**Kick-off: solenoid cartridge valve with manual override**

Builders of lift platforms and tail lifts need a two-way valve that holds a load with the power off. If the supply fails, someone must still be able to lower the platform by hand.

**Function**
- Off: blocks oil both ways, with no more than 10 drops a minute at working pressure. On: passes oil both ways.
- 50 l/min at no more than 10 bar drop, either way.
- 207 bar working pressure at either port, the rating of the manifolds. No permanent change at 1.5 times that, with hot oil.
- Mineral oil, -30 to 100 °C.

**Fits**
- Size 10 two-way cavity: 7/8-14 UNF thread, 15.87 mm nose bore, nose ending 30 to 34 mm below the mounting face. Port 1 is at the end, port 2 at the side.
- Our existing 12 V, 20 W coil, sold separately: bore 16 mm, length 47.3 mm, steel end plates. At 85% voltage with a hot winding it gives 1,100 ampere-turns, and the valve must still open.
- The coil must come off without opening the oil circuit or dismantling the override.
- At most 95 mm above the manifold, with the override in any position.
- Fitters carry inch sockets up to 1 in.

**Manual override**
- Worked by one hand without tools, and stays open when let go.
- A knock or a turn alone must not open it.
- No more than 90 N to reset at working pressure.

**Business**
- 10,000 a year. Factory cost under 20 euros without the coil.
- We are a turned-parts and valve shop. Our lapping machine stops at bores of 3 mm. Smaller seats are lapped by hand, so each one costs labour.

The designer's answer:

**What 20 W can lift**

I start with the seat, because it decides how the coil is used. At 50 l/min a 6 mm opening takes about 9 bar by itself, which leaves too little for the ports. I choose a 9 mm seat. A direct-acting valve would then have to lift 63.6 mm² × 20.7 MPa = 1,320 N, and this coil gives tens of newtons. So the coil opens only a small pilot hole, and the oil moves the main stage.

A spool is simpler to move, but it leaks. An 11 mm spool with 5 µm radial clearance and a 5 mm land loses roughly 3 cm³ a minute in warm oil, or some 60 drops against the 10 allowed. The main stage is therefore a hardened poppet on a metal seat.

The pilot hole is 0.75 mm, so pressure holds the pilot pin down with 0.44 mm² × 20.7 MPa = 9 N. The springs add a net 4 N and friction perhaps 1 N, so the coil must pull 14 N.

**Blocking and passing both ways**

The chamber above the poppet must fill from whichever port is higher and drain to whichever is lower. Plain passages would join the two ports through the poppet. I put four ball checks in it, two feeding and two draining. All four use the same bought 1.5 mm ball, the same stepped pocket and the same pressed plug. The feed orifices are 0.4 mm (0.13 mm²), so the pilot hole drains the chamber faster than they refill it.

The chamber acts on the full 11 mm bore. With port 1 high, the poppet is held by (95.0 - 63.6) mm² × 20.7 MPa = 650 N. With port 2 high the force is 1,320 N. An O-ring under a PTFE glide ring separates the chamber from port 2.

The poppet lifts 2.3 to 2.5 mm, as the pin has 0.2 mm of float. That opens 50 to 55 mm². Six 4 mm side ports give 75 mm². Seat and ports together take about 4 bar at 50 l/min, and the turns inside the cage add to that.

**The stem inside the coil**

The coil's 16 mm bore sets the stem at 15.8 mm. Flux has to cross the gap between armature and pole, so the tube round that gap is non-magnetic 304 stainless. A larger armature pulls harder but thins the tube. With a 13.5 mm bore the tube reaches 133 MPa at working pressure and would yield at about 1.2 times that when hot. With 11.5 mm it reaches 1.73 × 20.7 × 62.4 / 29.4 = 76 MPa, against about 160 MPa hot yield.

A flat-faced armature of this size, 2.3 mm from the pole, gives about 12 N at 1,100 ampere-turns, which is too little. I give the pole a recess 2.5 mm deep with 12 degree sides and the armature a matching cone, which shortens the gap. I estimate 20 N where the pin lifts.

The cost aim rules out soft-magnetic alloys. Adapter and pole plug are mild steel, which the brazing furnace anneals. The armature is free-cutting steel, annealed separately. Copper brazing joins adapter, tube and pole plug in one pass, with laps of about 7 mm. Leaded steel is kept out of the furnace.

The seat cannot be part of the adapter, since brazing would soften it. It sits in a separate cage of 16MnCr5, case-hardened and ground, and screwed into the adapter by M15 x 1. Port pressure can pull on the cage with 198 mm² × 20.7 MPa = 4.1 kN. Over 4.5 mm of engagement, counting half the cylinder, that is about 39 MPa of shear.

**An override that needs a push and a turn**

The armature must be pulled up, away from the seat, so a simple push button works the wrong way. A screw would hold its position, but a turn alone would open it. I use a rod with a head inside the armature, a knob on the rod and a cross pin in a milled track.

At rest the pin sits in a notch 0.8 mm deep. The user pushes the knob 1 mm, turns it half a turn and lets go. The knob then rises 3.5 mm above its rest position. The first 1 mm is idle, so the latched rod never touches the armature in normal work. The other 2.5 mm lift the armature to the pole.

The spring does this even without oil pressure. Extended, it still gives (31.5 - 21.5) mm × 1.65 N/mm = 16 N, against 9 N from the compressed return spring.

Resetting works against 24 N of spring and the oil pressure on the rod. A 2 mm rod adds 65 N, which leaves 1 N of the 90 for seal drag. A 1.5 mm rod adds 37 N, and with drag I expect about 75 N.

Height decides where the guide goes. Standing on top of the stem it would bring the raised knob to about 107 mm. I sink 24.4 mm of it into the pole plug, where it also closes the rod seal's pocket. The knob is 11.1 mm across, so the coil nut passes over it.

Water could freeze in the sunken guide and block the knob, and grease alone doesn't keep it out of the latch. A rubber cap covers both. It snaps into a groove above the nut's hexagon and pulls off by hand. It clears the raised knob by 0.5 mm, so as drawn it also goes back on with the override open, which has to change.

**Making 10,000 a year**

Most pieces are turned from bar. Adapter and coil nut start as hexagon bar, 1 in and 3/4 in across flats, to suit the fitters' sockets. The check plugs and the rod are cold-headed from wire, as little of either needs cutting. Springs are coiled with closed ends. Balls, seals, the cap and the latch pin are bought.

The pilot seat and the four ball seats are below 3 mm and have to be lapped by hand. I keep every one at the end of a straight pocket that a lap can reach.

**Putting it together**

1. Braze adapter, tube and pole plug, then plate, wash and pressure-test them.
2. Drop the balls into the poppet and press in the plugs. Fit its O-ring and glide ring.
3. Pass the rod through the armature, hook in the pilot pin, add the return spring and slide the group in from below.
4. Screw in the cage with the poppet and its light spring, using a pin spanner in the ports.
5. From above, fit the rod seal, guide and override spring.
6. Hold the poppet open with a post through the nose, so that the pilot pin backs the rod. Push the knob onto the rod and press in the latch pin through the notch.
7. Fit the outer seals, test, and add the nut with its ring, then the cap.

**Check against the brief**

- **Cavity:** met. The thread is 7/8-14 UNF, the cage is 15.8 mm in the 15.87 mm bore, and the nose ends 32.5 mm below the mounting face, where 30 to 34 mm is allowed.
- **Height:** met, 84.3 mm of the 95 mm with the cap on, in any position of the override. Without the cap it is 78.8 mm at rest and 82.3 mm with the override open.
- **Coil fit and removal:** met. The stem is 15.8 mm in the 16 mm bore, with 47.3 mm between adapter and nut. Once the cap is pulled off, the nut comes off over the knob, and no oil joint is disturbed. Its thread is 11.9 mm inside, and the guide, latch pin and knob that it passes stay within 11.6 mm.
- **Sockets:** met for size, 1 in and 3/4 in. The body needs an extra-deep socket, as 71 mm of valve stands above its hexagon with the cap off. The builders must still be asked whether their fitters carry one.
- **Flow:** to be tested. My estimate is well under 10 bar.
- **Leakage:** to be tested. It depends on the ground main seat and the lapped small ones.
- **Pressure:** the tube meets 1.5 times by calculation, as it yields at about 2.1 times when hot. The whole valve is to be tested. I will watch the ledge that the cage's end bears on, which I estimate at up to 200 MPa at working pressure. Even if tightening alone caused all of that, 1.5 times the pressure would add at most 1.5 × 4.1 kN / 37.8 mm² = 163 MPa, which makes 363 MPa. As under a bolt head, mild steel bears about 490 MPa there, so the ledge should hold. Neither sum covers oil shut in the chamber: at 207 bar and warmed by 23 degrees it could reach the hot tube's yield, so the relief valve is needed here too.
- **Temperature:** to be tested at both ends.
- **Opening at 85% voltage, hot:** missed until the chamber has its relief valve. Without warming I estimate 20 N against 14 N, which is to be tested. But oil shut in at 207 bar and warmed by 15 degrees can reach 357 bar, and the pin then takes 0.44 mm² × 35.7 MPa + 5 N = 21 N. With relief at 250 bar it would take 0.44 mm² × 25 MPa + 5 N = 16 N.
- **Override:** stays open, and needs both push and turn: met. One-handed use, pulling off the cap included, and reset force are to be tested, the force at an estimated 75 N.
- **Cost:** not costed. Plain steels, headed small parts and one repeated check design serve it. Six hand-lapped seats a valve, counting the relief valve's, or 60,000 a year, work against it. The sum against 20 euros has to be done before release, starting with the lapping time.

There are some weak spots, of which I accept only the last two. The chamber has no relief valve, so oil that expands in it must seep past the glide ring and seats. If those are tight, each degree adds roughly 10 bar, so the poppet needs a relief valve that opens to the lower port, set between 207 and 250 bar so that the coil can still lift the pin, at the price of a sixth small seat. Still to be worked out are its place among the four checks, its outlet into the drain passage ahead of the drain checks, its spring, and how each one is set within that narrow band. On a 1.1 mm seat like the checks' the spring must give 0.95 mm² × 23 MPa = 22 N, in very little room. The cap hides a knob that was left raised, and a valve left open doesn't hold the load. The cap must therefore become 3.5 mm shallower, and its grip weaker than the 20 N or so with which the spring lifts the knob, so that an unlatched knob pushes it off again, and the instructions must say to look under it before the lift is used again. From port 2 the poppet needs about 1 to 1.5 bar to open. A worn cartridge is exchanged whole, as only the coil, its nut, the cap and the outer seals can be replaced.

The model that follows still lacks the chamber's relief valve and the shallower cap. Please don't release the valve until both are in.

design.py (build123d, millimetres) builds the pieces and their assembly, and ends with product, the parts list, where each made piece names the folder of its shop programs. Its other words: bodies: what moves as one, the first standing still; joins: how the copies of a body hold; joints: a tree, each at 0 in the pose drawn; after: joints that move first; holds_by: the pair that keeps a setting, or hand, or load; flexible: thin and springy; stops: copies that meet at the end of a range; followers: pushed along until they touch; springs: their two ends; order: each copy with the way it comes from, and how far; show: about six seconds of the product at work; stands: false if it is held, hung or bolted down; mounted: what a wall, door or bench holds; comes_out: pulls right out; part_of: the larger machine; yearly: how many are made in a year; spec: the ratings, loads, sizes and flows of such a product; turn: leaves its place by turning; tolerances: datums, sizes and fits that matter, by piece.

FILE: design.py
"""Size 10 solenoid cartridge valve: normally closed, blocking both ways, with a push-and-twist override."""
from math import radians, sqrt, tan

from build123d import *

# Sizes ending in _D are diameters. Those ending in _Z are heights above the piece's own lower end.
TAN30 = tan(radians(30))
POINT = tan(radians(31)) / 2  # height of a 118 degree drill point per diameter
EDGE = 0.3  # broken edges
ROOT = 0.5  # radius in the loaded corners of hardened pieces

# Threads: major diameter, pitch
MOUNT_D, MOUNT_PITCH = 22.23, 1.814  # 7/8-14 UNF, size 10 two-way cavity
NUT_D, NUT_PITCH = 13, 1  # M13 x 1; 4 to 6 Nm
CAGE_THREAD_D, CAGE_PITCH = 15, 1  # M15 x 1; thread lock, 15 Nm by a pin spanner in the ports
GUIDE_THREAD_D, GUIDE_PITCH = 9, 0.75  # M9 x 0.75; thread lock, 3 Nm on the flats

# Travels
STROKE = 2.5  # armature, pilot pin and poppet
NOTCH, PUSH = 0.8, 1  # depth of the latch notch; the push that frees the knob from it
TWIST = 180
IDLE = 1  # the rod rises so far before it lifts the armature
PULL = IDLE + STROKE
ROD_DROP = STROKE + NOTCH  # from the latched rod down to the pilot pin, which backs it while the knob is pinned

# Cage; its nose seals in the 15.87 bore of the cavity
CAGE_D, NOSE_CHAMFER = 15.8, 0.5
NOSE_GROOVE_D, NOSE_GROOVE_Z, NOSE_GROOVE_W = 13.1, 1.3, 4.4
BACKUP_BORE, BACKUP_D, BACKUP_T = 13.16, 15.86, 1.14  # back-up ring for AS568-014
PORTS, PORT_D, PORT_Z, PORT_ANGLE = 6, 4, 10.7, 45
FEEDS, FEED_D, FEED_Z, FEED_ANGLE = 3, 1.3, 15.7, 90
# Inside and upper end of the cage
CAGE_L, CAGE_BORE, SEAT_D, SEAT_Z = 29.5, 11, 9, 8
GALLERY_D, GALLERY_W = 12, 5.8
CAGE_SEAL_D, CAGE_SEAL_Z, SEAL_W = 14.2, 18.5, 1.4
CAGE_RELIEF_D, CAGE_RELIEF_Z, RELIEF_W = 13.6, 21, 2

# Adapter
ADAPTER_L, SHOULDER_Z = 24.7, 15.2
HEX_AF, HEX_H, HEX_CORNER_D = 25.4, 8, 28.4
NECK_D, NECK_W, MOUNT_CHAMFER = 19.2, 2.5, 1.5
COIL_SEAT_D = 22
HEX_BEVEL = (HEX_CORNER_D - HEX_AF) / 2 * TAN30
# Bores of the adapter
PILOT_BORE, PILOT_L, CAGE_FLOOR_Z = 15.85, 4.2, 12.2
THROAT_D, SOCKET_L, BRAZE_GAP = 11.7, 7, 0.05  # the cage's whole end face seats on the ledge round the throat

# Tube and pole plug; the stem takes a coil of bore 16, 47.3 long, with steel end plates
STEM_D, TUBE_L, STEM_CHAMFER = 15.8, 33.7, 0.5
BAND_D, BAND_W, BAND_FLANK = 13.8, 1.7, 1  # wide groove
BAND_TEETH, BAND_TOOTH = 72, 0.15  # straight knurl on its floor
COVE_Z, COVE_R, COVE_DEPTH = 22.8, 1, 0.3  # narrow groove
STEM_TOP_Z = 27.3  # the pole plug's shoulder under the nut's stud
# Ends and bores of tube and pole plug
TUBE_BORE, SPIGOT_L = 11.5, 7.2  # annealed by brazing, the tube yields at 2.7 times the working pressure
POLE_L, STUD_RELIEF_D, STUD_RELIEF_W = 32.8, 11.7, 1.2
CONE_D, CONE_H, CONE_TAPER = 9.8, 2.5, 2 * tan(radians(12))
REGISTER_D, REGISTER_L = GUIDE_THREAD_D + 0.1, 7
GUIDE_HOLE_D, GUIDE_HOLE_L, GUIDE_TAP_L = GUIDE_THREAD_D - GUIDE_PITCH, 23, 17
GLAND_D, GLAND_L, ROD_PASSAGE_D, ROD_LEAD_D = 4.1, 4.5, 2, 3
ROD_BACKUP_T = 1

# Coil nut
NUT_AF, NUT_L, NUT_CORNER_D, NUT_FACE_D, NUT_GAP = 19.05, 13.3, 21.8, 18.9, 0.5
NUT_BEVEL = (NUT_CORNER_D - NUT_FACE_D) / 2 * TAN30
NUT_RECESS_D, NUT_RECESS_L = 16.2, 0.7
# Its round rim above the hexagon, and the rubber cap that snaps on there, drawn as stretched
# The cap's name gives these stretched sizes too; its bore and bead are moulded 4% smaller, to grip and keep water out
NUT_RIM_D, NUT_RIM_L, NUT_GROOVE_D, NUT_GROOVE_W = 18, 4, 16.8, 1.2
NUT_FLANK = (NUT_RIM_D - NUT_GROOVE_D) / 2  # 45 degrees, so that the cap pulls off by hand
CAP_WALL, CAP_ROOM = 1.5, 0.5  # the room is left above the raised knob

# Poppet and its four ball checks
POPPET_D, POPPET_L, POPPET_NOSE_D = CAGE_BORE - 0.03, 20.5, 8
WAIST_D, WAIST_L = 9.8, 9
# An O-ring presses a PTFE glide ring on the bore, with about 1 N of drag.
# The oil shut in above it grows half a drop in 25 K, which has no way out but past this ring and the metal seats.
POPPET_SEAL_D, POPPET_SEAL_Z, GLIDE_BORE, GLIDE_W = 8.7, 10.4, 10.4, 1.3
BALANCE_D, BALANCE_W, BALANCE_ZS = 10.3, 1, (14, 17)
CUP_D, CUP_Z = 8.2, 13
PASSAGE_D, ORIFICE_D = 1.1, 0.4
PILOT_HOLE_D, PILOT_HOLE_L, PILOT_LEAD_D = 0.75, 1.8, 1.15  # 207 bar holds the pin on it with 9 N
FEED_R, SIDE_FEED_Z, SIDE_DRAIN_Z = 2.45, 8, 5.4
NOSE_ORIFICE_Z, NOSE_ORIFICE_L = 3.5, 1.5
POCKET_D, BALL_D, BALL_LIFT = 2, 1.5, 0.4
PLUG_BORE, PLUG_MOUTH_D, PLUG_SINK = 2.2, 2.5, 0.15  # a plug is pressed down to the step that sets the ball's lift
PLUG_D, PLUG_L, PLUG_AF, PLUG_END_D, PLUG_LEAD = PLUG_BORE + 0.06, 2, 1.3, 2.1, 0.2
PLUG_BORE_L = PLUG_SINK + PLUG_L - (PLUG_BORE - PLUG_END_D) * POINT
BALL_DEPTH = PLUG_SINK + PLUG_L + BALL_LIFT + BALL_D / 2
POCKET_L = BALL_DEPTH + sqrt(BALL_D**2 - PASSAGE_D**2) / 2 - (POCKET_D - PASSAGE_D) * POINT

# Pilot pin
TIP_D, NEEDLE_D, NEEDLE_L = 0.4, 2, 4.2
COLLAR_D, COLLAR_L = CUP_D - 0.15, 3
VENT_D, VENT_XS = 1.2, (-2.7, 2.7)  # oil passes through the collar
PIN_NECK_D, PIN_HEAD_D, PIN_HEAD_L, PIN_L = 3, 6.4, 1.8, 15

# Armature and pull rod
ARMATURE_D, ARMATURE_CONE_D = TUBE_BORE - 0.1, CONE_D - 0.3
T_THROAT, T_WIDTH, T_LIP, T_HEIGHT = 4, 7, 2, 2
ROD_D, ROD_HEAD_D, ROD_HEAD_L, ROD_GROOVE_R = 1.5, 2.9, 0.9, 0.8
RECESS_D, RECESS_L = 3.3, T_LIP + T_HEIGHT + ROD_DROP + ROD_HEAD_L + IDLE
SPRING_POCKET_D, SPRING_POCKET_L = 4.7, 13.5
OIL_SLOT_W, OIL_SLOT_R = 2, 4.5

# Guide
GUIDE_L, GUIDE_HEAD_D, GUIDE_HEAD_Z, GUIDE_AF = 32.4, 11.5, 24.4, 10
GUIDE_NOSE_D, GUIDE_NOSE_L, ROD_HOLE_D = GLAND_D - 0.08, 1.9, ROD_D + 0.05  # the nose shuts the gland behind the back-up ring
GUIDE_TAIL_D, GUIDE_THREAD_Z, GUIDE_THREAD_L = 8, 9.4, 10
GUIDE_BORE, GUIDE_BORE_L, SPRING_BORE, GUIDE_FLOOR = 6.4, 13, 6.3, 3.4
# Its latch track and the pin that runs in it, greased; the pin also keys the rod by its groove
LATCH_PIN_D, LATCH_PIN_L, LATCH_PIN_CHAMFER = 1.5, 8, 0.15  # ISO 8734
LATCH_PIN_X, LATCH_PIN_Y = -2.5, 1.2  # its inner end
LATCH_HOLE_D = LATCH_PIN_D - 0.02
SLOT_W, SLOT_Z = 1.8, 25.2
NOTCH_TOP_Z = SLOT_Z + SLOT_W + NOTCH
LEG_TOP_Z = NOTCH_TOP_Z + PULL

# Knob
KNOB_D, KNOB_H, KNOB_CHAMFER = 11.1, 8, 0.6
KNURL_TEETH, KNURL_DEPTH, KNURL_BLUNT, KNURL_LEAD = 30, 0.25, 0.03, 60  # 30 degree diamond knurl
KNOB_STEM_D, KNOB_STEM_L, ROD_SOCKET_L = GUIDE_BORE - 0.1, 12, 8

# O-ring cords; NBR 90 Shore A, but 70 in the poppet, on the rod and under the nut
NECK_CORD, NOSE_CORD, NUT_CORD = 2.46, 1.78, 1.5  # AS568-910, AS568-014, 13 x 1.5
ROD_CORD, INNER_CORD = 1.52, 1  # AS568-003; the two rings that seal the control chamber from port 2

# Springs: wire, outside diameter, active coils, free length
RETURN_SPRING = (0.6, 4.4, 17, 20)
POPPET_SPRING = (0.45, 7.2, 3, 7.5)  # the poppet's cup centres it
OVERRIDE_SPRING = (0.8, 6, 15.5, 31.5)

# Where each piece's lower end stands above the nose, with the valve shut and the knob latched
ADAPTER_AT = CAGE_L - CAGE_FLOOR_Z
TUBE_AT = ADAPTER_AT + ADAPTER_L - SOCKET_L
POLE_AT = TUBE_AT + TUBE_L - SPIGOT_L
GLAND_AT = POLE_AT + POLE_L - GUIDE_HOLE_L - GLAND_L
GUIDE_AT = POLE_AT + POLE_L - GUIDE_HEAD_Z
NUT_AT = POLE_AT + STEM_TOP_Z + NUT_GAP
KNOB_AT = GUIDE_AT + GUIDE_L + PUSH - KNOB_STEM_L
CAP_AT = NUT_AT + NUT_L - NUT_RIM_L
CAP_DEPTH = KNOB_AT + KNOB_STEM_L + KNOB_H + PULL + CAP_ROOM - CAP_AT
LATCH_AT = GUIDE_AT + NOTCH_TOP_Z - LATCH_PIN_D / 2  # the pin's axis
POPPET_AT = SEAT_Z - (SEAT_D - POPPET_NOSE_D) / 2
PIN_AT = POPPET_AT + CUP_Z - (PILOT_LEAD_D - PILOT_HOLE_D) / 2 - (PILOT_HOLE_D - TIP_D) / 2 / TAN30
ARMATURE_AT = PIN_AT + PIN_L - T_LIP - T_HEIGHT
ROD_AT = ARMATURE_AT + RECESS_L - IDLE - ROD_HEAD_L
ARMATURE_L = POLE_AT + CONE_H - STROKE - ARMATURE_AT
ROD_L = KNOB_AT + ROD_SOCKET_L - ROD_AT
RETURN_SEATS = (ARMATURE_AT + ARMATURE_L - SPRING_POCKET_L, POLE_AT + CONE_H)
POPPET_SEATS = (POPPET_AT + CUP_Z, PIN_AT + NEEDLE_L)
OVERRIDE_SEATS = (GUIDE_AT + GUIDE_FLOOR, KNOB_AT)

# The poppet's checks: the mouth of each pocket, looking inward, and the depth of the passage under it
CHECKS = {
    "nose feed": (Plane((-FEED_R, 0, CUP_Z), (-1, 0, 0), (0, 0, -1)), CUP_Z - NOSE_ORIFICE_Z - NOSE_ORIFICE_L),
    "side feed": (Plane((FEED_R, 0, CUP_Z), (1, 0, 0), (0, 0, -1)), CUP_Z - SIDE_FEED_Z + ORIFICE_D),
    "nose drain": (Plane.XY, CUP_Z - PILOT_HOLE_L),
    "side drain": (Plane((0, WAIST_D / 2, SIDE_DRAIN_Z), (0, 0, -1), (0, -1, 0)), WAIST_D / 2),
}
# The ways from the ports to the feed checks: mouth, diameter, depth
PASSAGES = [
    (Plane((-FEED_R, 0, 0)), PASSAGE_D, NOSE_ORIFICE_Z),
    (Plane((-FEED_R, 0, NOSE_ORIFICE_Z)), ORIFICE_D, NOSE_ORIFICE_L),
    (Plane((WAIST_D / 2, 0, SIDE_FEED_Z), z_dir=(-1, 0, 0)), ORIFICE_D, WAIST_D / 2 - FEED_R),
]

UP = (Align.CENTER, Align.CENTER, Align.MIN)


def half_section(*corners):
    """A sketch to revolve about Z, from (diameter, height) corners; a third number rounds the corner."""
    with BuildSketch(Plane.XZ) as half:
        Polygon(*[(d / 2, z) for d, z, *_ in corners], align=None)
        for d, z, radius in [corner for corner in corners if len(corner) == 3]:
            fillet(half.vertices().sort_by_distance((d / 2, z, 0))[0], radius)
    return half.sketch


def ring_section(inner, outer, z, width):
    return half_section((inner, z), (outer, z), (outer, z + width), (inner, z + width))


def drilled(mouth, d, depth):
    """A blind hole with its drill point, along the normal of the plane at its mouth."""
    with BuildPart() as hole:
        revolve(half_section((0, -EDGE), (d, -EDGE), (d, depth), (0, depth + d * POINT)))
    return mouth * hole.part


def make_cage():
    thread_z = CAGE_RELIEF_Z + RELIEF_W
    lead = (CAGE_THREAD_D - CAGE_RELIEF_D) / 2
    with BuildPart() as cage:
        revolve(half_section(
            (SEAT_D + 2 * EDGE, 0), (CAGE_D - 2 * NOSE_CHAMFER, 0), (CAGE_D, NOSE_CHAMFER),
            (CAGE_D, CAGE_RELIEF_Z - (CAGE_D - CAGE_THREAD_D) / 2), (CAGE_THREAD_D, CAGE_RELIEF_Z), (CAGE_RELIEF_D, CAGE_RELIEF_Z),
            (CAGE_RELIEF_D, thread_z), (CAGE_THREAD_D, thread_z), (CAGE_THREAD_D, CAGE_L - lead), (CAGE_RELIEF_D, CAGE_L),
            (CAGE_BORE + 2 * EDGE, CAGE_L), (CAGE_BORE, CAGE_L - 3 * EDGE),
            (CAGE_BORE, SEAT_Z + GALLERY_W), (GALLERY_D, SEAT_Z + GALLERY_W - ROOT), (GALLERY_D, SEAT_Z, ROOT),
            (SEAT_D, SEAT_Z), (SEAT_D, EDGE)))
        revolve(ring_section(NOSE_GROOVE_D, CAGE_D, NOSE_GROOVE_Z, NOSE_GROOVE_W), mode=Mode.SUBTRACT)
        revolve(ring_section(CAGE_SEAL_D, CAGE_D, CAGE_SEAL_Z, SEAL_W), mode=Mode.SUBTRACT)
        for count, d, z, angle in (PORTS, PORT_D, PORT_Z, PORT_ANGLE), (FEEDS, FEED_D, FEED_Z, FEED_ANGLE):
            with Locations((0, 0, z)), PolarLocations(0, count, angle):
                Cylinder(d / 2, CAGE_D, rotation=(0, 90, 0), align=UP, mode=Mode.SUBTRACT)
    return cage.part


def make_adapter():
    hex_top, neck_z = SHOULDER_Z + HEX_H, SHOULDER_Z - NECK_W
    socket_d, socket_z = STEM_D + BRAZE_GAP, ADAPTER_L - SOCKET_L
    with BuildPart() as adapter:
        revolve(half_section(
            (0, 0), (MOUNT_D - 2 * MOUNT_CHAMFER, 0), (MOUNT_D, MOUNT_CHAMFER), (MOUNT_D, neck_z - MOUNT_CHAMFER),
            (NECK_D, neck_z), (NECK_D, SHOULDER_Z), (HEX_CORNER_D - 2 * EDGE, SHOULDER_Z), (HEX_CORNER_D, SHOULDER_Z + EDGE),
            (HEX_CORNER_D, hex_top - HEX_BEVEL), (HEX_AF, hex_top), (COIL_SEAT_D, hex_top),
            (COIL_SEAT_D, ADAPTER_L - EDGE), (COIL_SEAT_D - 2 * EDGE, ADAPTER_L), (0, ADAPTER_L)))
        with BuildSketch():
            RegularPolygon(HEX_AF / 2, 6, major_radius=False)
        extrude(amount=ADAPTER_L, mode=Mode.INTERSECT)
        revolve(half_section(
            (0, 0), (PILOT_BORE + 2 * EDGE, 0), (PILOT_BORE, 3 * EDGE), (PILOT_BORE, PILOT_L), (CAGE_THREAD_D, PILOT_L),
            (CAGE_THREAD_D, CAGE_FLOOR_Z), (THROAT_D, CAGE_FLOOR_Z), (THROAT_D, socket_z), (socket_d, socket_z),
            (socket_d, ADAPTER_L - EDGE), (socket_d + 2 * EDGE, ADAPTER_L), (0, ADAPTER_L)), mode=Mode.SUBTRACT)
        revolve(ring_section(THROAT_D, CAGE_THREAD_D + EDGE, CAGE_FLOOR_Z - RELIEF_W, RELIEF_W), mode=Mode.SUBTRACT)
    return adapter.part


def make_tube():
    with BuildPart() as tube:
        Cylinder(STEM_D / 2, TUBE_L, align=UP)
        chamfer(tube.edges().filter_by(GeomType.CIRCLE), STEM_CHAMFER)
        Hole(TUBE_BORE / 2)
    return tube.part


def make_pole_plug():
    band_top, thread_z = SPIGOT_L + BAND_W, STEM_TOP_Z + STUD_RELIEF_W
    with BuildPart() as pole:
        revolve(half_section(  # the spigot has no play: the tube grows away from it in the furnace
            (0, CONE_H), (CONE_D - CONE_H * CONE_TAPER, CONE_H), (CONE_D, 0), (TUBE_BORE - 2 * EDGE, 0), (TUBE_BORE, EDGE),
            (TUBE_BORE, SPIGOT_L), (BAND_D, SPIGOT_L), (BAND_D, band_top), (STEM_D, band_top + BAND_FLANK),
            (STEM_D, STEM_TOP_Z - EDGE), (STEM_D - 2 * EDGE, STEM_TOP_Z), (STUD_RELIEF_D, STEM_TOP_Z), (STUD_RELIEF_D, thread_z),
            (NUT_D, thread_z), (NUT_D, POLE_L - (NUT_D - STUD_RELIEF_D) / 2), (STUD_RELIEF_D, POLE_L), (0, POLE_L)))
        with BuildSketch(Plane.XY.offset(SPIGOT_L)), PolarLocations(BAND_D / 2, BAND_TEETH):
            RegularPolygon(BAND_TOOTH, 4)
        extrude(amount=BAND_W, mode=Mode.SUBTRACT)
        with Locations((0, 0, COVE_Z)):
            Torus(STEM_D / 2 - COVE_DEPTH + COVE_R, COVE_R, mode=Mode.SUBTRACT)
        with Locations((0, 0, POLE_L)):
            CounterBoreHole(GUIDE_THREAD_D / 2, REGISTER_D / 2, REGISTER_L, GUIDE_TAP_L)
            Hole(GUIDE_HOLE_D / 2, GUIDE_HOLE_L)
        with Locations((0, 0, POLE_L - GUIDE_HOLE_L)):
            CounterSinkHole(GLAND_D / 2, GLAND_D / 2 + EDGE, GLAND_L, 90)
        with Locations(Plane((0, 0, CONE_H), z_dir=(0, 0, -1))):
            CounterSinkHole(ROD_PASSAGE_D / 2, ROD_LEAD_D / 2, counter_sink_angle=90)
    return pole.part


def make_coil_nut():
    hex_top = NUT_L - NUT_RIM_L
    with BuildPart() as nut:
        with BuildSketch():
            RegularPolygon(NUT_AF / 2, 6, major_radius=False)
        extrude(amount=NUT_L)
        revolve(half_section((0, 0), (NUT_FACE_D, 0), (NUT_CORNER_D, NUT_BEVEL), (NUT_CORNER_D, hex_top - NUT_BEVEL),
                             (NUT_FACE_D, hex_top), (NUT_GROOVE_D, hex_top), (NUT_GROOVE_D, hex_top + NUT_GROOVE_W),
                             (NUT_RIM_D, hex_top + NUT_GROOVE_W + NUT_FLANK), (NUT_RIM_D, NUT_L - NUT_FLANK),
                             (NUT_GROOVE_D, NUT_L), (0, NUT_L)), mode=Mode.INTERSECT)
        with Locations((0, 0, NUT_L)):
            CounterSinkHole(NUT_D / 2, NUT_D / 2 + EDGE, counter_sink_angle=90)
        Cylinder(NUT_RECESS_D / 2, NUT_RECESS_L, align=UP, mode=Mode.SUBTRACT)
    return nut.part


def make_cap():
    outside, top = NUT_RIM_D + 2 * CAP_WALL, CAP_DEPTH + CAP_WALL
    with BuildPart() as cap:
        revolve(half_section(
            (NUT_GROOVE_D, 0), (outside, 0), (outside, top, 1), (0, top), (0, CAP_DEPTH), (NUT_RIM_D, CAP_DEPTH),
            (NUT_RIM_D, NUT_GROOVE_W + NUT_FLANK), (NUT_GROOVE_D, NUT_GROOVE_W)))
    return cap.part


def make_poppet():
    with BuildPart() as poppet:
        revolve(half_section(
            (0, 0), (POPPET_NOSE_D, 0), (WAIST_D, (WAIST_D - POPPET_NOSE_D) / 2), (WAIST_D, WAIST_L),
            (POPPET_D, WAIST_L + EDGE), (POPPET_D, POPPET_L - EDGE), (POPPET_D - 2 * EDGE, POPPET_L),
            (CUP_D + 2 * EDGE, POPPET_L), (CUP_D, POPPET_L - EDGE), (CUP_D, CUP_Z, ROOT), (0, CUP_Z)))
        revolve(ring_section(POPPET_SEAL_D, CAGE_BORE, POPPET_SEAL_Z, SEAL_W), mode=Mode.SUBTRACT)
        for z in BALANCE_ZS:
            revolve(ring_section(BALANCE_D, CAGE_BORE, z, BALANCE_W), mode=Mode.SUBTRACT)
        for mouth, depth in CHECKS.values():
            for step in (PLUG_MOUTH_D, PLUG_SINK), (PLUG_BORE, PLUG_BORE_L), (POCKET_D, POCKET_L), (PASSAGE_D, depth):
                add(drilled(mouth, *step), mode=Mode.SUBTRACT)
        for hole in PASSAGES:
            add(drilled(*hole), mode=Mode.SUBTRACT)
        with Locations((0, 0, CUP_Z)):
            CounterSinkHole(PILOT_HOLE_D / 2, PILOT_LEAD_D / 2, counter_sink_angle=90)
    return poppet.part


def make_check_plug():
    with BuildPart() as plug:
        revolve(half_section(
            (0, 0), (PLUG_END_D, 0), (PLUG_D, PLUG_LEAD), (PLUG_D, PLUG_L - PLUG_LEAD), (PLUG_END_D, PLUG_L), (0, PLUG_L)))
        Box(PLUG_AF, 2 * PLUG_D, PLUG_L, align=UP, mode=Mode.INTERSECT)  # oil passes along the flats
    return plug.part


def make_pilot_pin():
    collar_top, head_z = NEEDLE_L + COLLAR_L, PIN_L - PIN_HEAD_L
    with BuildPart() as pin:
        revolve(half_section(
            (0, 0), (TIP_D, 0), (NEEDLE_D, (NEEDLE_D - TIP_D) / 2 / TAN30), (NEEDLE_D, NEEDLE_L, ROOT),
            (COLLAR_D - 2 * EDGE, NEEDLE_L), (COLLAR_D, NEEDLE_L + EDGE), (COLLAR_D, collar_top), (PIN_NECK_D, collar_top, ROOT),
            (PIN_NECK_D, head_z, ROOT), (PIN_HEAD_D, head_z), (PIN_HEAD_D, PIN_L - EDGE), (PIN_HEAD_D - 2 * EDGE, PIN_L), (0, PIN_L)))
        with Locations([(x, 0, collar_top) for x in VENT_XS]):
            Hole(VENT_D / 2, COLLAR_L)
    return pin.part


def make_armature():
    cone_z = ARMATURE_L - CONE_H - EDGE  # the shoulder stays clear of the pole's rim
    with BuildPart() as armature:
        revolve(half_section(
            (0, 0), (ARMATURE_D - 2 * EDGE, 0), (ARMATURE_D, EDGE), (ARMATURE_D, cone_z - EDGE), (ARMATURE_D - 2 * EDGE, cone_z),
            (ARMATURE_CONE_D + EDGE * CONE_TAPER, cone_z), (ARMATURE_CONE_D - CONE_H * CONE_TAPER, ARMATURE_L), (0, ARMATURE_L)))
        with Locations((0, 0, ARMATURE_L)):
            CounterBoreHole(ROD_PASSAGE_D / 2, SPRING_POCKET_D / 2, SPRING_POCKET_L)
        Cylinder(RECESS_D / 2, RECESS_L, align=UP, mode=Mode.SUBTRACT)
        Box(STEM_D, T_THROAT, T_LIP, align=UP, mode=Mode.SUBTRACT)
        with Locations((0, 0, T_LIP)):
            Box(STEM_D, T_WIDTH, T_HEIGHT, align=UP, mode=Mode.SUBTRACT)
        with Locations((0, OIL_SLOT_R, 0)):
            Box(OIL_SLOT_W, ARMATURE_D, ARMATURE_L, align=(Align.CENTER, Align.MIN, Align.MIN), mode=Mode.SUBTRACT)
    return armature.part


def make_pull_rod():
    with BuildPart() as rod:
        Cylinder(ROD_HEAD_D / 2, ROD_HEAD_L, align=UP)
        Cylinder(ROD_D / 2, ROD_L, align=UP)
        chamfer(rod.edges().sort_by(Axis.Z)[-1], EDGE)
        with Locations((0, 0, LATCH_AT - ROD_AT)):
            Torus(LATCH_PIN_Y, ROD_GROOVE_R, mode=Mode.SUBTRACT)
    return rod.part


def make_guide():
    lead = (GUIDE_THREAD_D - GUIDE_TAIL_D) / 2
    with BuildPart() as guide:
        revolve(half_section(
            (0, 0), (GUIDE_NOSE_D, 0), (GUIDE_NOSE_D, GUIDE_NOSE_L), (GUIDE_TAIL_D - 2 * EDGE, GUIDE_NOSE_L),
            (GUIDE_TAIL_D, GUIDE_NOSE_L + EDGE), (GUIDE_TAIL_D, GUIDE_THREAD_Z), (GUIDE_THREAD_D, GUIDE_THREAD_Z + lead),
            (GUIDE_THREAD_D, GUIDE_HEAD_Z), (GUIDE_HEAD_D, GUIDE_HEAD_Z), (GUIDE_HEAD_D, GUIDE_L - EDGE),
            (GUIDE_HEAD_D - 2 * EDGE, GUIDE_L), (0, GUIDE_L)))
        Box(STEM_D, GUIDE_AF, GUIDE_L, align=UP, mode=Mode.INTERSECT)
        with Locations((0, 0, GUIDE_L)):
            CounterBoreHole(SPRING_BORE / 2, GUIDE_BORE / 2, GUIDE_BORE_L, GUIDE_L - GUIDE_FLOOR)
            CounterSinkHole(ROD_HOLE_D / 2, GUIDE_BORE / 2 + EDGE, counter_sink_angle=90)
        for side, top in (1, NOTCH_TOP_Z), (-1, LEG_TOP_Z):  # latch notch and lengthwise leg, each with half of the cross leg
            with BuildSketch(Plane.YZ):
                with Locations((side * LATCH_PIN_Y, (SLOT_Z + top) / 2)):
                    SlotOverall(top - SLOT_Z, SLOT_W, rotation=90)
                with Locations((side * LATCH_PIN_Y, SLOT_Z)):
                    Rectangle(STEM_D, SLOT_W, align=Align.MIN)
            extrude(amount=side * STEM_D, mode=Mode.SUBTRACT)
    return guide.part


def make_knob():
    top = KNOB_STEM_L + KNOB_H
    radii = (KNOB_D / 2 - KNURL_DEPTH, KNOB_D / 2 + KNURL_BLUNT) * KNURL_TEETH
    with BuildPart() as knob:
        revolve(half_section(
            (0, 0), (KNOB_STEM_D - 2 * EDGE, 0), (KNOB_STEM_D, EDGE), (KNOB_STEM_D, KNOB_STEM_L), (KNOB_D, KNOB_STEM_L),
            (KNOB_D, top - KNOB_CHAMFER), (KNOB_D - 2 * KNOB_CHAMFER, top), (0, top)))
        Cylinder(ROD_HOLE_D / 2, ROD_SOCKET_L, align=UP, mode=Mode.SUBTRACT)  # oil pressure holds the rod on its floor
        with Locations(Plane.YZ.shift_origin((0, LATCH_PIN_Y, LATCH_AT - KNOB_AT))):
            Hole(LATCH_HOLE_D / 2)
        with BuildSketch(mode=Mode.PRIVATE) as star:
            Polygon(*[Vector(r, 0).rotate(Axis.Z, (n + 0.5) * 180 / KNURL_TEETH) for n, r in enumerate(radii)], align=None)
        for hand in 1, -1:
            ridges = Solid.extrude_linear_with_rotation(star.sketch.face(), (0, 0, 0), (0, 0, top), hand * 360 * top / KNURL_LEAD)
            add(ridges, clean=False, mode=Mode.INTERSECT)
    return knob.part


def make_ring(bore, outside, height):
    with BuildPart() as ring:
        revolve(ring_section(bore, outside, 0, height))
    return ring.part


def make_spring(spring, seats):
    wire, outside = spring[:2]
    return make_ring(outside - 2 * wire, outside, seats[1] - seats[0])


def make_o_ring(bore, cord):
    with BuildPart() as ring:
        Torus((bore + cord) / 2, cord / 2)
    return ring.part


def make_check_ball():
    with BuildPart() as ball:
        Sphere(BALL_D / 2)
    return ball.part


def make_latch_pin():
    with BuildPart() as pin:
        Cylinder(LATCH_PIN_D / 2, LATCH_PIN_L, align=UP)
        chamfer(pin.edges().filter_by(GeomType.CIRCLE), LATCH_PIN_CHAMFER)
    return pin.part


if __name__ == "__main__":
    ball, plug = make_check_ball(), make_check_plug()
    backup = make_ring(BACKUP_BORE, BACKUP_D, BACKUP_T)
    pockets = [Pos(Z=POPPET_AT) * mouth.location for mouth, _ in CHECKS.values()]
    assembly = Compound(children=[
        Pos(Z=ADAPTER_AT) * make_adapter(),  # Adapter-1
        Pos(Z=TUBE_AT) * make_tube(),  # Tube-1
        Pos(Z=POLE_AT) * make_pole_plug(),  # Pole plug-1
        Pos(Z=0) * make_cage(),  # Cage-1
        Pos(Z=POPPET_AT) * make_poppet(),  # Poppet-1
        *[pocket * Pos(Z=BALL_DEPTH) * ball for pocket in pockets],  # Check ball
        *[pocket * Pos(Z=PLUG_SINK) * plug for pocket in pockets],  # Check plug
        Pos(Z=PIN_AT) * make_pilot_pin(),  # Pilot pin-1
        Pos(Z=ARMATURE_AT) * make_armature(),  # Armature-1
        Pos(Z=ROD_AT) * make_pull_rod(),  # Pull rod-1
        Pos(Z=GUIDE_AT) * make_guide(),  # Guide-1
        Pos(Z=KNOB_AT) * make_knob(),  # Knob-1
        Pos(LATCH_PIN_X, LATCH_PIN_Y, LATCH_AT) * Rot(Y=90) * make_latch_pin(),  # Latch pin-1
        Pos(Z=NUT_AT) * make_coil_nut(),  # Coil nut-1
        Pos(Z=CAP_AT) * make_cap(),  # Cap-1
        Pos(Z=POPPET_SEATS[0]) * make_spring(POPPET_SPRING, POPPET_SEATS),  # Poppet spring-1
        Pos(Z=RETURN_SEATS[0]) * make_spring(RETURN_SPRING, RETURN_SEATS),  # Return spring-1
        Pos(Z=OVERRIDE_SEATS[0]) * make_spring(OVERRIDE_SPRING, OVERRIDE_SEATS),  # Override spring-1
        Pos(Z=GUIDE_AT - ROD_BACKUP_T) * make_ring(ROD_HOLE_D, GLAND_D, ROD_BACKUP_T),  # Rod back-up ring-1
        Pos(Z=(GLAND_AT + GUIDE_AT - ROD_BACKUP_T) / 2) * make_o_ring(ROD_D, ROD_CORD),  # Rod O-ring-1
        Pos(Z=NUT_AT + (NUT_RECESS_L - NUT_GAP) / 2) * make_o_ring(NUT_D, NUT_CORD),  # Nut O-ring-1
        Pos(Z=ADAPTER_AT + SHOULDER_Z - NECK_W / 2) * make_o_ring(NECK_D, NECK_CORD),  # Adapter O-ring-1
        Pos(Z=CAGE_SEAL_Z + SEAL_W / 2) * make_o_ring(CAGE_SEAL_D, INNER_CORD),  # Cage O-ring-1
        Pos(Z=POPPET_AT + POPPET_SEAL_Z + SEAL_W / 2) * make_o_ring(POPPET_SEAL_D, INNER_CORD),  # Poppet O-ring-1
        Pos(Z=POPPET_AT + POPPET_SEAL_Z) * make_ring(GLIDE_BORE, CAGE_BORE, GLIDE_W),  # Glide ring-1
        Pos(Z=NOSE_GROOVE_Z + NOSE_GROOVE_W / 2) * make_o_ring(NOSE_GROOVE_D, NOSE_CORD),  # Nose O-ring-1
        *[Pos(Z=NOSE_GROOVE_Z + z) * backup for z in (0, NOSE_GROOVE_W - BACKUP_T)],  # Back-up ring
    ])


def thread(male, d, pitch, low, high):
    return {"male": male, "d": d, "pitch": pitch, "from": [0, 0, low], "to": [0, 0, high]}


def put(copy, way, travel):
    return {"put": [copy], "from": way, "travel": travel}


def spring_between(copy, lower, upper, seats):
    return {"copy": copy, "from": [lower, [0, 0, seats[0]]], "to": [upper, [0, 0, seats[1]]]}


def seal(name):
    return {"bought": name, "material": "rubber NBR", "finish": "black rubber"}


def ptfe_ring(name):
    return {"bought": name, "material": "PTFE", "finish": "white plastic", "grams": 0.03}


ABOVE, BELOW = [0, 0, 1], [0, 0, -1]
BAR = 207
PORT_1, PORT_2 = [0, 0, 1], list(Vector(CAGE_D / 2 - 1, 0, PORT_Z).rotate(Axis.Z, PORT_ANGLE))
OVERRIDDEN = {"knob.turn": TWIST, "knob.slide": PULL}
# Each check: its name, ball, plug, the ball's centre and the way it lifts
BALLS = [(name, f"Check ball-{n}", f"Check plug-{n}", list(mouth.origin + mouth.z_dir * BALL_DEPTH + (0, 0, POPPET_AT)), list(-mouth.z_dir))
         for n, (name, (mouth, _)) in enumerate(CHECKS.items(), 1)]

product = {
    "name": "Hydraulic solenoid cartridge valve with manual override",
    "yearly": 10000,
    "part_of": "hydraulic manifold",
    "stands": False,
    "mounted": ["Adapter-1"],
    "pieces": {
        "Adapter": {"folder": "adapter", "material": "mild steel S235", "finish": "zinc steel",
                    "threads": [thread(True, MOUNT_D, MOUNT_PITCH, 0, SHOULDER_Z - NECK_W),
                                thread(False, CAGE_THREAD_D, CAGE_PITCH, PILOT_L, CAGE_FLOOR_Z - RELIEF_W)]},
        "Tube": {"folder": "tube", "material": "stainless steel 304", "finish": "polished stainless steel"},
        "Pole plug": {"folder": "pole_plug", "material": "mild steel S235", "finish": "zinc steel",
                      "threads": [thread(False, GUIDE_THREAD_D, GUIDE_PITCH, POLE_L - GUIDE_TAP_L, POLE_L - REGISTER_L),
                                  thread(True, NUT_D, NUT_PITCH, STEM_TOP_Z + STUD_RELIEF_W, POLE_L)]},
        "Cage": {"folder": "cage", "material": "case-hardening steel 16MnCr5", "finish": "#6b4520 oxidised steel",
                 "threads": [thread(True, CAGE_THREAD_D, CAGE_PITCH, CAGE_RELIEF_Z + RELIEF_W, CAGE_L)]},
        "Poppet": {"folder": "poppet", "material": "case-hardening steel 16MnCr5", "finish": "blackened steel"},
        "Check plug": {"folder": "check_plug", "material": "cold-heading steel C10C", "finish": "steel"},
        "Pilot pin": {"folder": "pilot_pin", "material": "case-hardening steel 16MnCr5", "finish": "steel"},
        "Armature": {"folder": "armature", "material": "free-cutting steel 11SMnPb30", "finish": "steel"},
        "Pull rod": {"folder": "pull_rod", "material": "stainless steel 304", "finish": "polished stainless steel"},
        "Guide": {"folder": "guide", "material": "free-cutting steel 11SMnPb30", "finish": "zinc steel",
                  "threads": [thread(True, GUIDE_THREAD_D, GUIDE_PITCH, GUIDE_THREAD_Z, GUIDE_THREAD_Z + GUIDE_THREAD_L)]},
        "Knob": {"folder": "knob", "material": "aluminium 6061-T6", "finish": "#b8324b anodised aluminium"},
        "Coil nut": {"folder": "coil_nut", "material": "free-cutting steel 11SMnPb30", "finish": "zinc steel",
                     "threads": [thread(False, NUT_D, NUT_PITCH, NUT_RECESS_L, NUT_L)]},
        "Poppet spring": {"folder": "poppet_spring", "material": "spring steel", "finish": "steel"},
        "Return spring": {"folder": "return_spring", "material": "spring steel", "finish": "steel"},
        "Override spring": {"folder": "override_spring", "material": "stainless spring steel 301", "finish": "stainless steel"},
        "Check ball": {"bought": "BALL 1.5"},
        "Latch pin": {"bought": "hardened dowel pin 1.5 m6 x 8, steel, ISO 8734", "material": "hardened steel, 60 HRC",
                      "finish": "ground steel", "grams": 0.11},
        "Rod back-up ring": ptfe_ring("PTFE back-up ring size 003, uncut, 1.55 x 4.1 x 1"),
        "Glide ring": {**ptfe_ring("PTFE piston glide ring, uncut, 10.4 x 11 x 1.3"), "flexible": True},
        "Rod O-ring": seal("ORING 1.42x1.52"),
        "Nut O-ring": seal("ORING 13x1.5"),
        "Adapter O-ring": seal("ORING 19.18x2.46"),
        "Cage O-ring": seal("ORING 14x1"),
        "Poppet O-ring": seal("ORING 8.5x1"),
        "Nose O-ring": seal("ORING 12.42x1.78"),
        "Back-up ring": seal("back-up ring size 014, 13.16 x 15.86 x 1.14, NBR 90 Shore A"),
        "Cap": {**seal("moulded cap, bore 18 x 16.7 deep, wall 1.5, bead 16.8, ozone-resistant NBR"), "flexible": True},
    },
    "bodies": {
        "frame": ["Adapter-1"],
        "nut": ["Coil nut-1", "Cap-1"],
        "knob": ["Knob-1", "Latch pin-1", "Pull rod-1"],
        "armature": ["Armature-1", "Pilot pin-1"],  # the pin floats in the T-slot
        "poppet": ["Poppet-1", "Poppet O-ring-1", "Glide ring-1", *[plug for _, _, plug, _, _ in BALLS]],
        **{name: [ball] for name, ball, *_ in BALLS},
    },
    "joins": [["Tube-1", "Adapter-1", "braze"], ["Pole plug-1", "Tube-1", "braze"],  # copper, in a furnace
              ["Latch pin-1", "Knob-1", "press"], *[[plug, "Poppet-1", "press"] for _, _, plug, _, _ in BALLS]],
    "joints": [
        {"name": "nut", "type": "screw", "on": "frame", "moves": "nut", "at": [0, 0, NUT_AT + NUT_L / 2], "axis": ABOVE,
         "pitch": NUT_PITCH, "range": [0, 3600], "comes_out": True},  # it comes off for the coil
        # The knob turns only when pushed in, and slides out only when turned
        {"name": "knob", "type": "turn-slide", "on": "frame", "moves": "knob", "at": [0, 0, LATCH_AT], "axis": ABOVE,
         "range": {"slide": [-PUSH, PULL], "turn": [0, TWIST]}, "after": {"knob.slide": -PUSH, "knob.turn": TWIST},
         "holds_by": ["Latch pin-1", "Guide-1"]},
        {"name": "armature", "type": "slide", "on": "frame", "moves": "armature", "at": [0, 0, ARMATURE_AT + ARMATURE_L / 2], "axis": ABOVE,
         "range": [0, STROKE]},
        {"name": "poppet", "type": "slide", "on": "frame", "moves": "poppet", "at": [0, 0, POPPET_AT + CUP_Z], "axis": ABOVE,
         "range": [0, STROKE], "after": OVERRIDDEN, "holds_by": "load"},  # or after the coil has lifted the pin
        *[{"name": name, "type": "slide", "on": "poppet", "moves": name, "at": at, "axis": way, "range": [0, BALL_LIFT], "holds_by": "load"}
          for name, _, _, at, way in BALLS],
    ],
    # The coil, which is sold apart, also lifts the armature while the rod stays latched
    "followers": [{"joint": "armature", "between": ["Armature-1", "Pull rod-1"], "toward": -1}],
    "stops": [
        {"joint": "knob.slide", "at": -PUSH, "between": ["Knob-1", "Guide-1"]},
        {"joint": "knob.slide", "at": PULL, "between": ["Latch pin-1", "Guide-1"]},
        {"joint": "armature", "at": 0, "between": ["Pilot pin-1", "Poppet-1"]},
        {"joint": "armature", "at": STROKE, "between": ["Armature-1", "Pole plug-1"]},
        {"joint": "poppet", "at": 0, "between": ["Poppet-1", "Cage-1"]},
        {"joint": "poppet", "at": STROKE, "between": ["Poppet-1", "Pilot pin-1"]},
        *[{"joint": name, "at": at, "between": [ball, other]}
          for name, ball, plug, _, _ in BALLS for at, other in ((0, "Poppet-1"), (BALL_LIFT, plug))],
    ],
    "springs": [
        spring_between("Poppet spring-1", "poppet", "armature", POPPET_SEATS),
        spring_between("Return spring-1", "armature", "frame", RETURN_SEATS),
        spring_between("Override spring-1", "frame", "knob", OVERRIDE_SEATS),
    ],
    "order": [
        {"put": ["Adapter-1"]}, put("Tube-1", ABOVE, 10), put("Pole plug-1", ABOVE, 10),
        {"group": "plunger", "steps": [
            {"put": ["Armature-1"]}, put("Pull rod-1", BELOW, 75), put("Pilot pin-1", [1, 0, 0], 15), put("Return spring-1", ABOVE, 55)]},
        put("@plunger", BELOW, 90),
        {"group": "main stage", "steps": [
            {"put": ["Poppet-1"]},
            *[put(copy, way, 15) for _, ball, plug, _, way in BALLS for copy in (ball, plug)],
            put("Poppet O-ring-1", BELOW, 15), put("Glide ring-1", BELOW, 15),  # stretched on over a cone, then sized
            put("Cage-1", BELOW, 25), put("Cage O-ring-1", ABOVE, 15), put("Poppet spring-1", ABOVE, 15)]},
        put("@main stage", BELOW, 20),
        put("Rod O-ring-1", ABOVE, 35), put("Rod back-up ring-1", ABOVE, 35), put("Guide-1", ABOVE, 35), put("Override spring-1", ABOVE, 35),
        # A post in port 1 holds the poppet fully open; the knob, pushed down onto the rod, then has its hole at the groove
        put("Knob-1", ABOVE, 15), put("Latch pin-1", [1, 0, 0], 12),
        put("Adapter O-ring-1", BELOW, 35), put("Back-up ring-2", BELOW, 10), put("Nose O-ring-1", BELOW, 10), put("Back-up ring-1", BELOW, 10),
        put("Nut O-ring-1", ABOVE, 25), put("Coil nut-1", ABOVE, 25), put("Cap-1", ABOVE, 25),
    ],
    "show": [
        {"move": {"knob.slide": -PUSH}, "seconds": 0.4},
        {"move": {"knob.turn": TWIST}, "seconds": 1.2},
        {"move": {"knob.slide": PULL}, "seconds": 0.6},
        {"move": {"side feed": BALL_LIFT, "nose drain": BALL_LIFT, "poppet": STROKE}, "seconds": 1},
        {"move": {"side feed": 0, "nose drain": 0, "poppet": 0, "knob.slide": IDLE}, "seconds": 0.9},
        {"move": {"knob.slide": -PUSH}, "seconds": 0.4},
        {"move": {"knob.turn": 0}, "seconds": 1.2},
        {"move": {"knob.slide": 0}, "seconds": 0.3},
    ],
    "tolerances": {
        "Check plug": {"features": [{"at": [0, PLUG_D / 2, PLUG_L / 2], "size": "js6"}]},
        "Pole plug": {"datums": [[(REGISTER_D + STUD_RELIEF_D) / 4, 0, POLE_L], [TUBE_BORE / 2, 0, SPIGOT_L / 2]],
                      "features": [{"at": [GLAND_D / 2, 0, GLAND_AT - POLE_AT + GLAND_L / 2], "size": "H8", "ra": 0.8}]},
    },
    "spec": {
        "size": [HEX_CORNER_D, HEX_AF, CAP_AT + CAP_DEPTH + CAP_WALL],
        "grams": 185,
        "celsius": [-30, 100],
        "mates": [["Cage-1", "cartridge 10", [0, 0, ADAPTER_AT + SHOULDER_Z], ABOVE]],
        "work": [{"drive": "knob.slide", "by": "spring", "out": "armature", "travel": STROKE}],
        "loads": [{"in": "Tube-1", "bar": BAR}, {"in": "Adapter-1", "bar": BAR}, {"in": "Cage-1", "bar": BAR},
                  {"on": "Knob-1", "newtons": 200, "way": BELOW}],
        # The open way is a ring of 55 mm2 between poppet and seat, not a round bore
        "flows": [{"of": "mineral oil", "bar": BAR, "in": inlet, "out": outlet, "open": {**OVERRIDDEN, "poppet": STROKE},
                   "shut": {"poppet": 0}, "bore": 6} for inlet, outlet in ((PORT_2, PORT_1), (PORT_1, PORT_2))],
    },
}
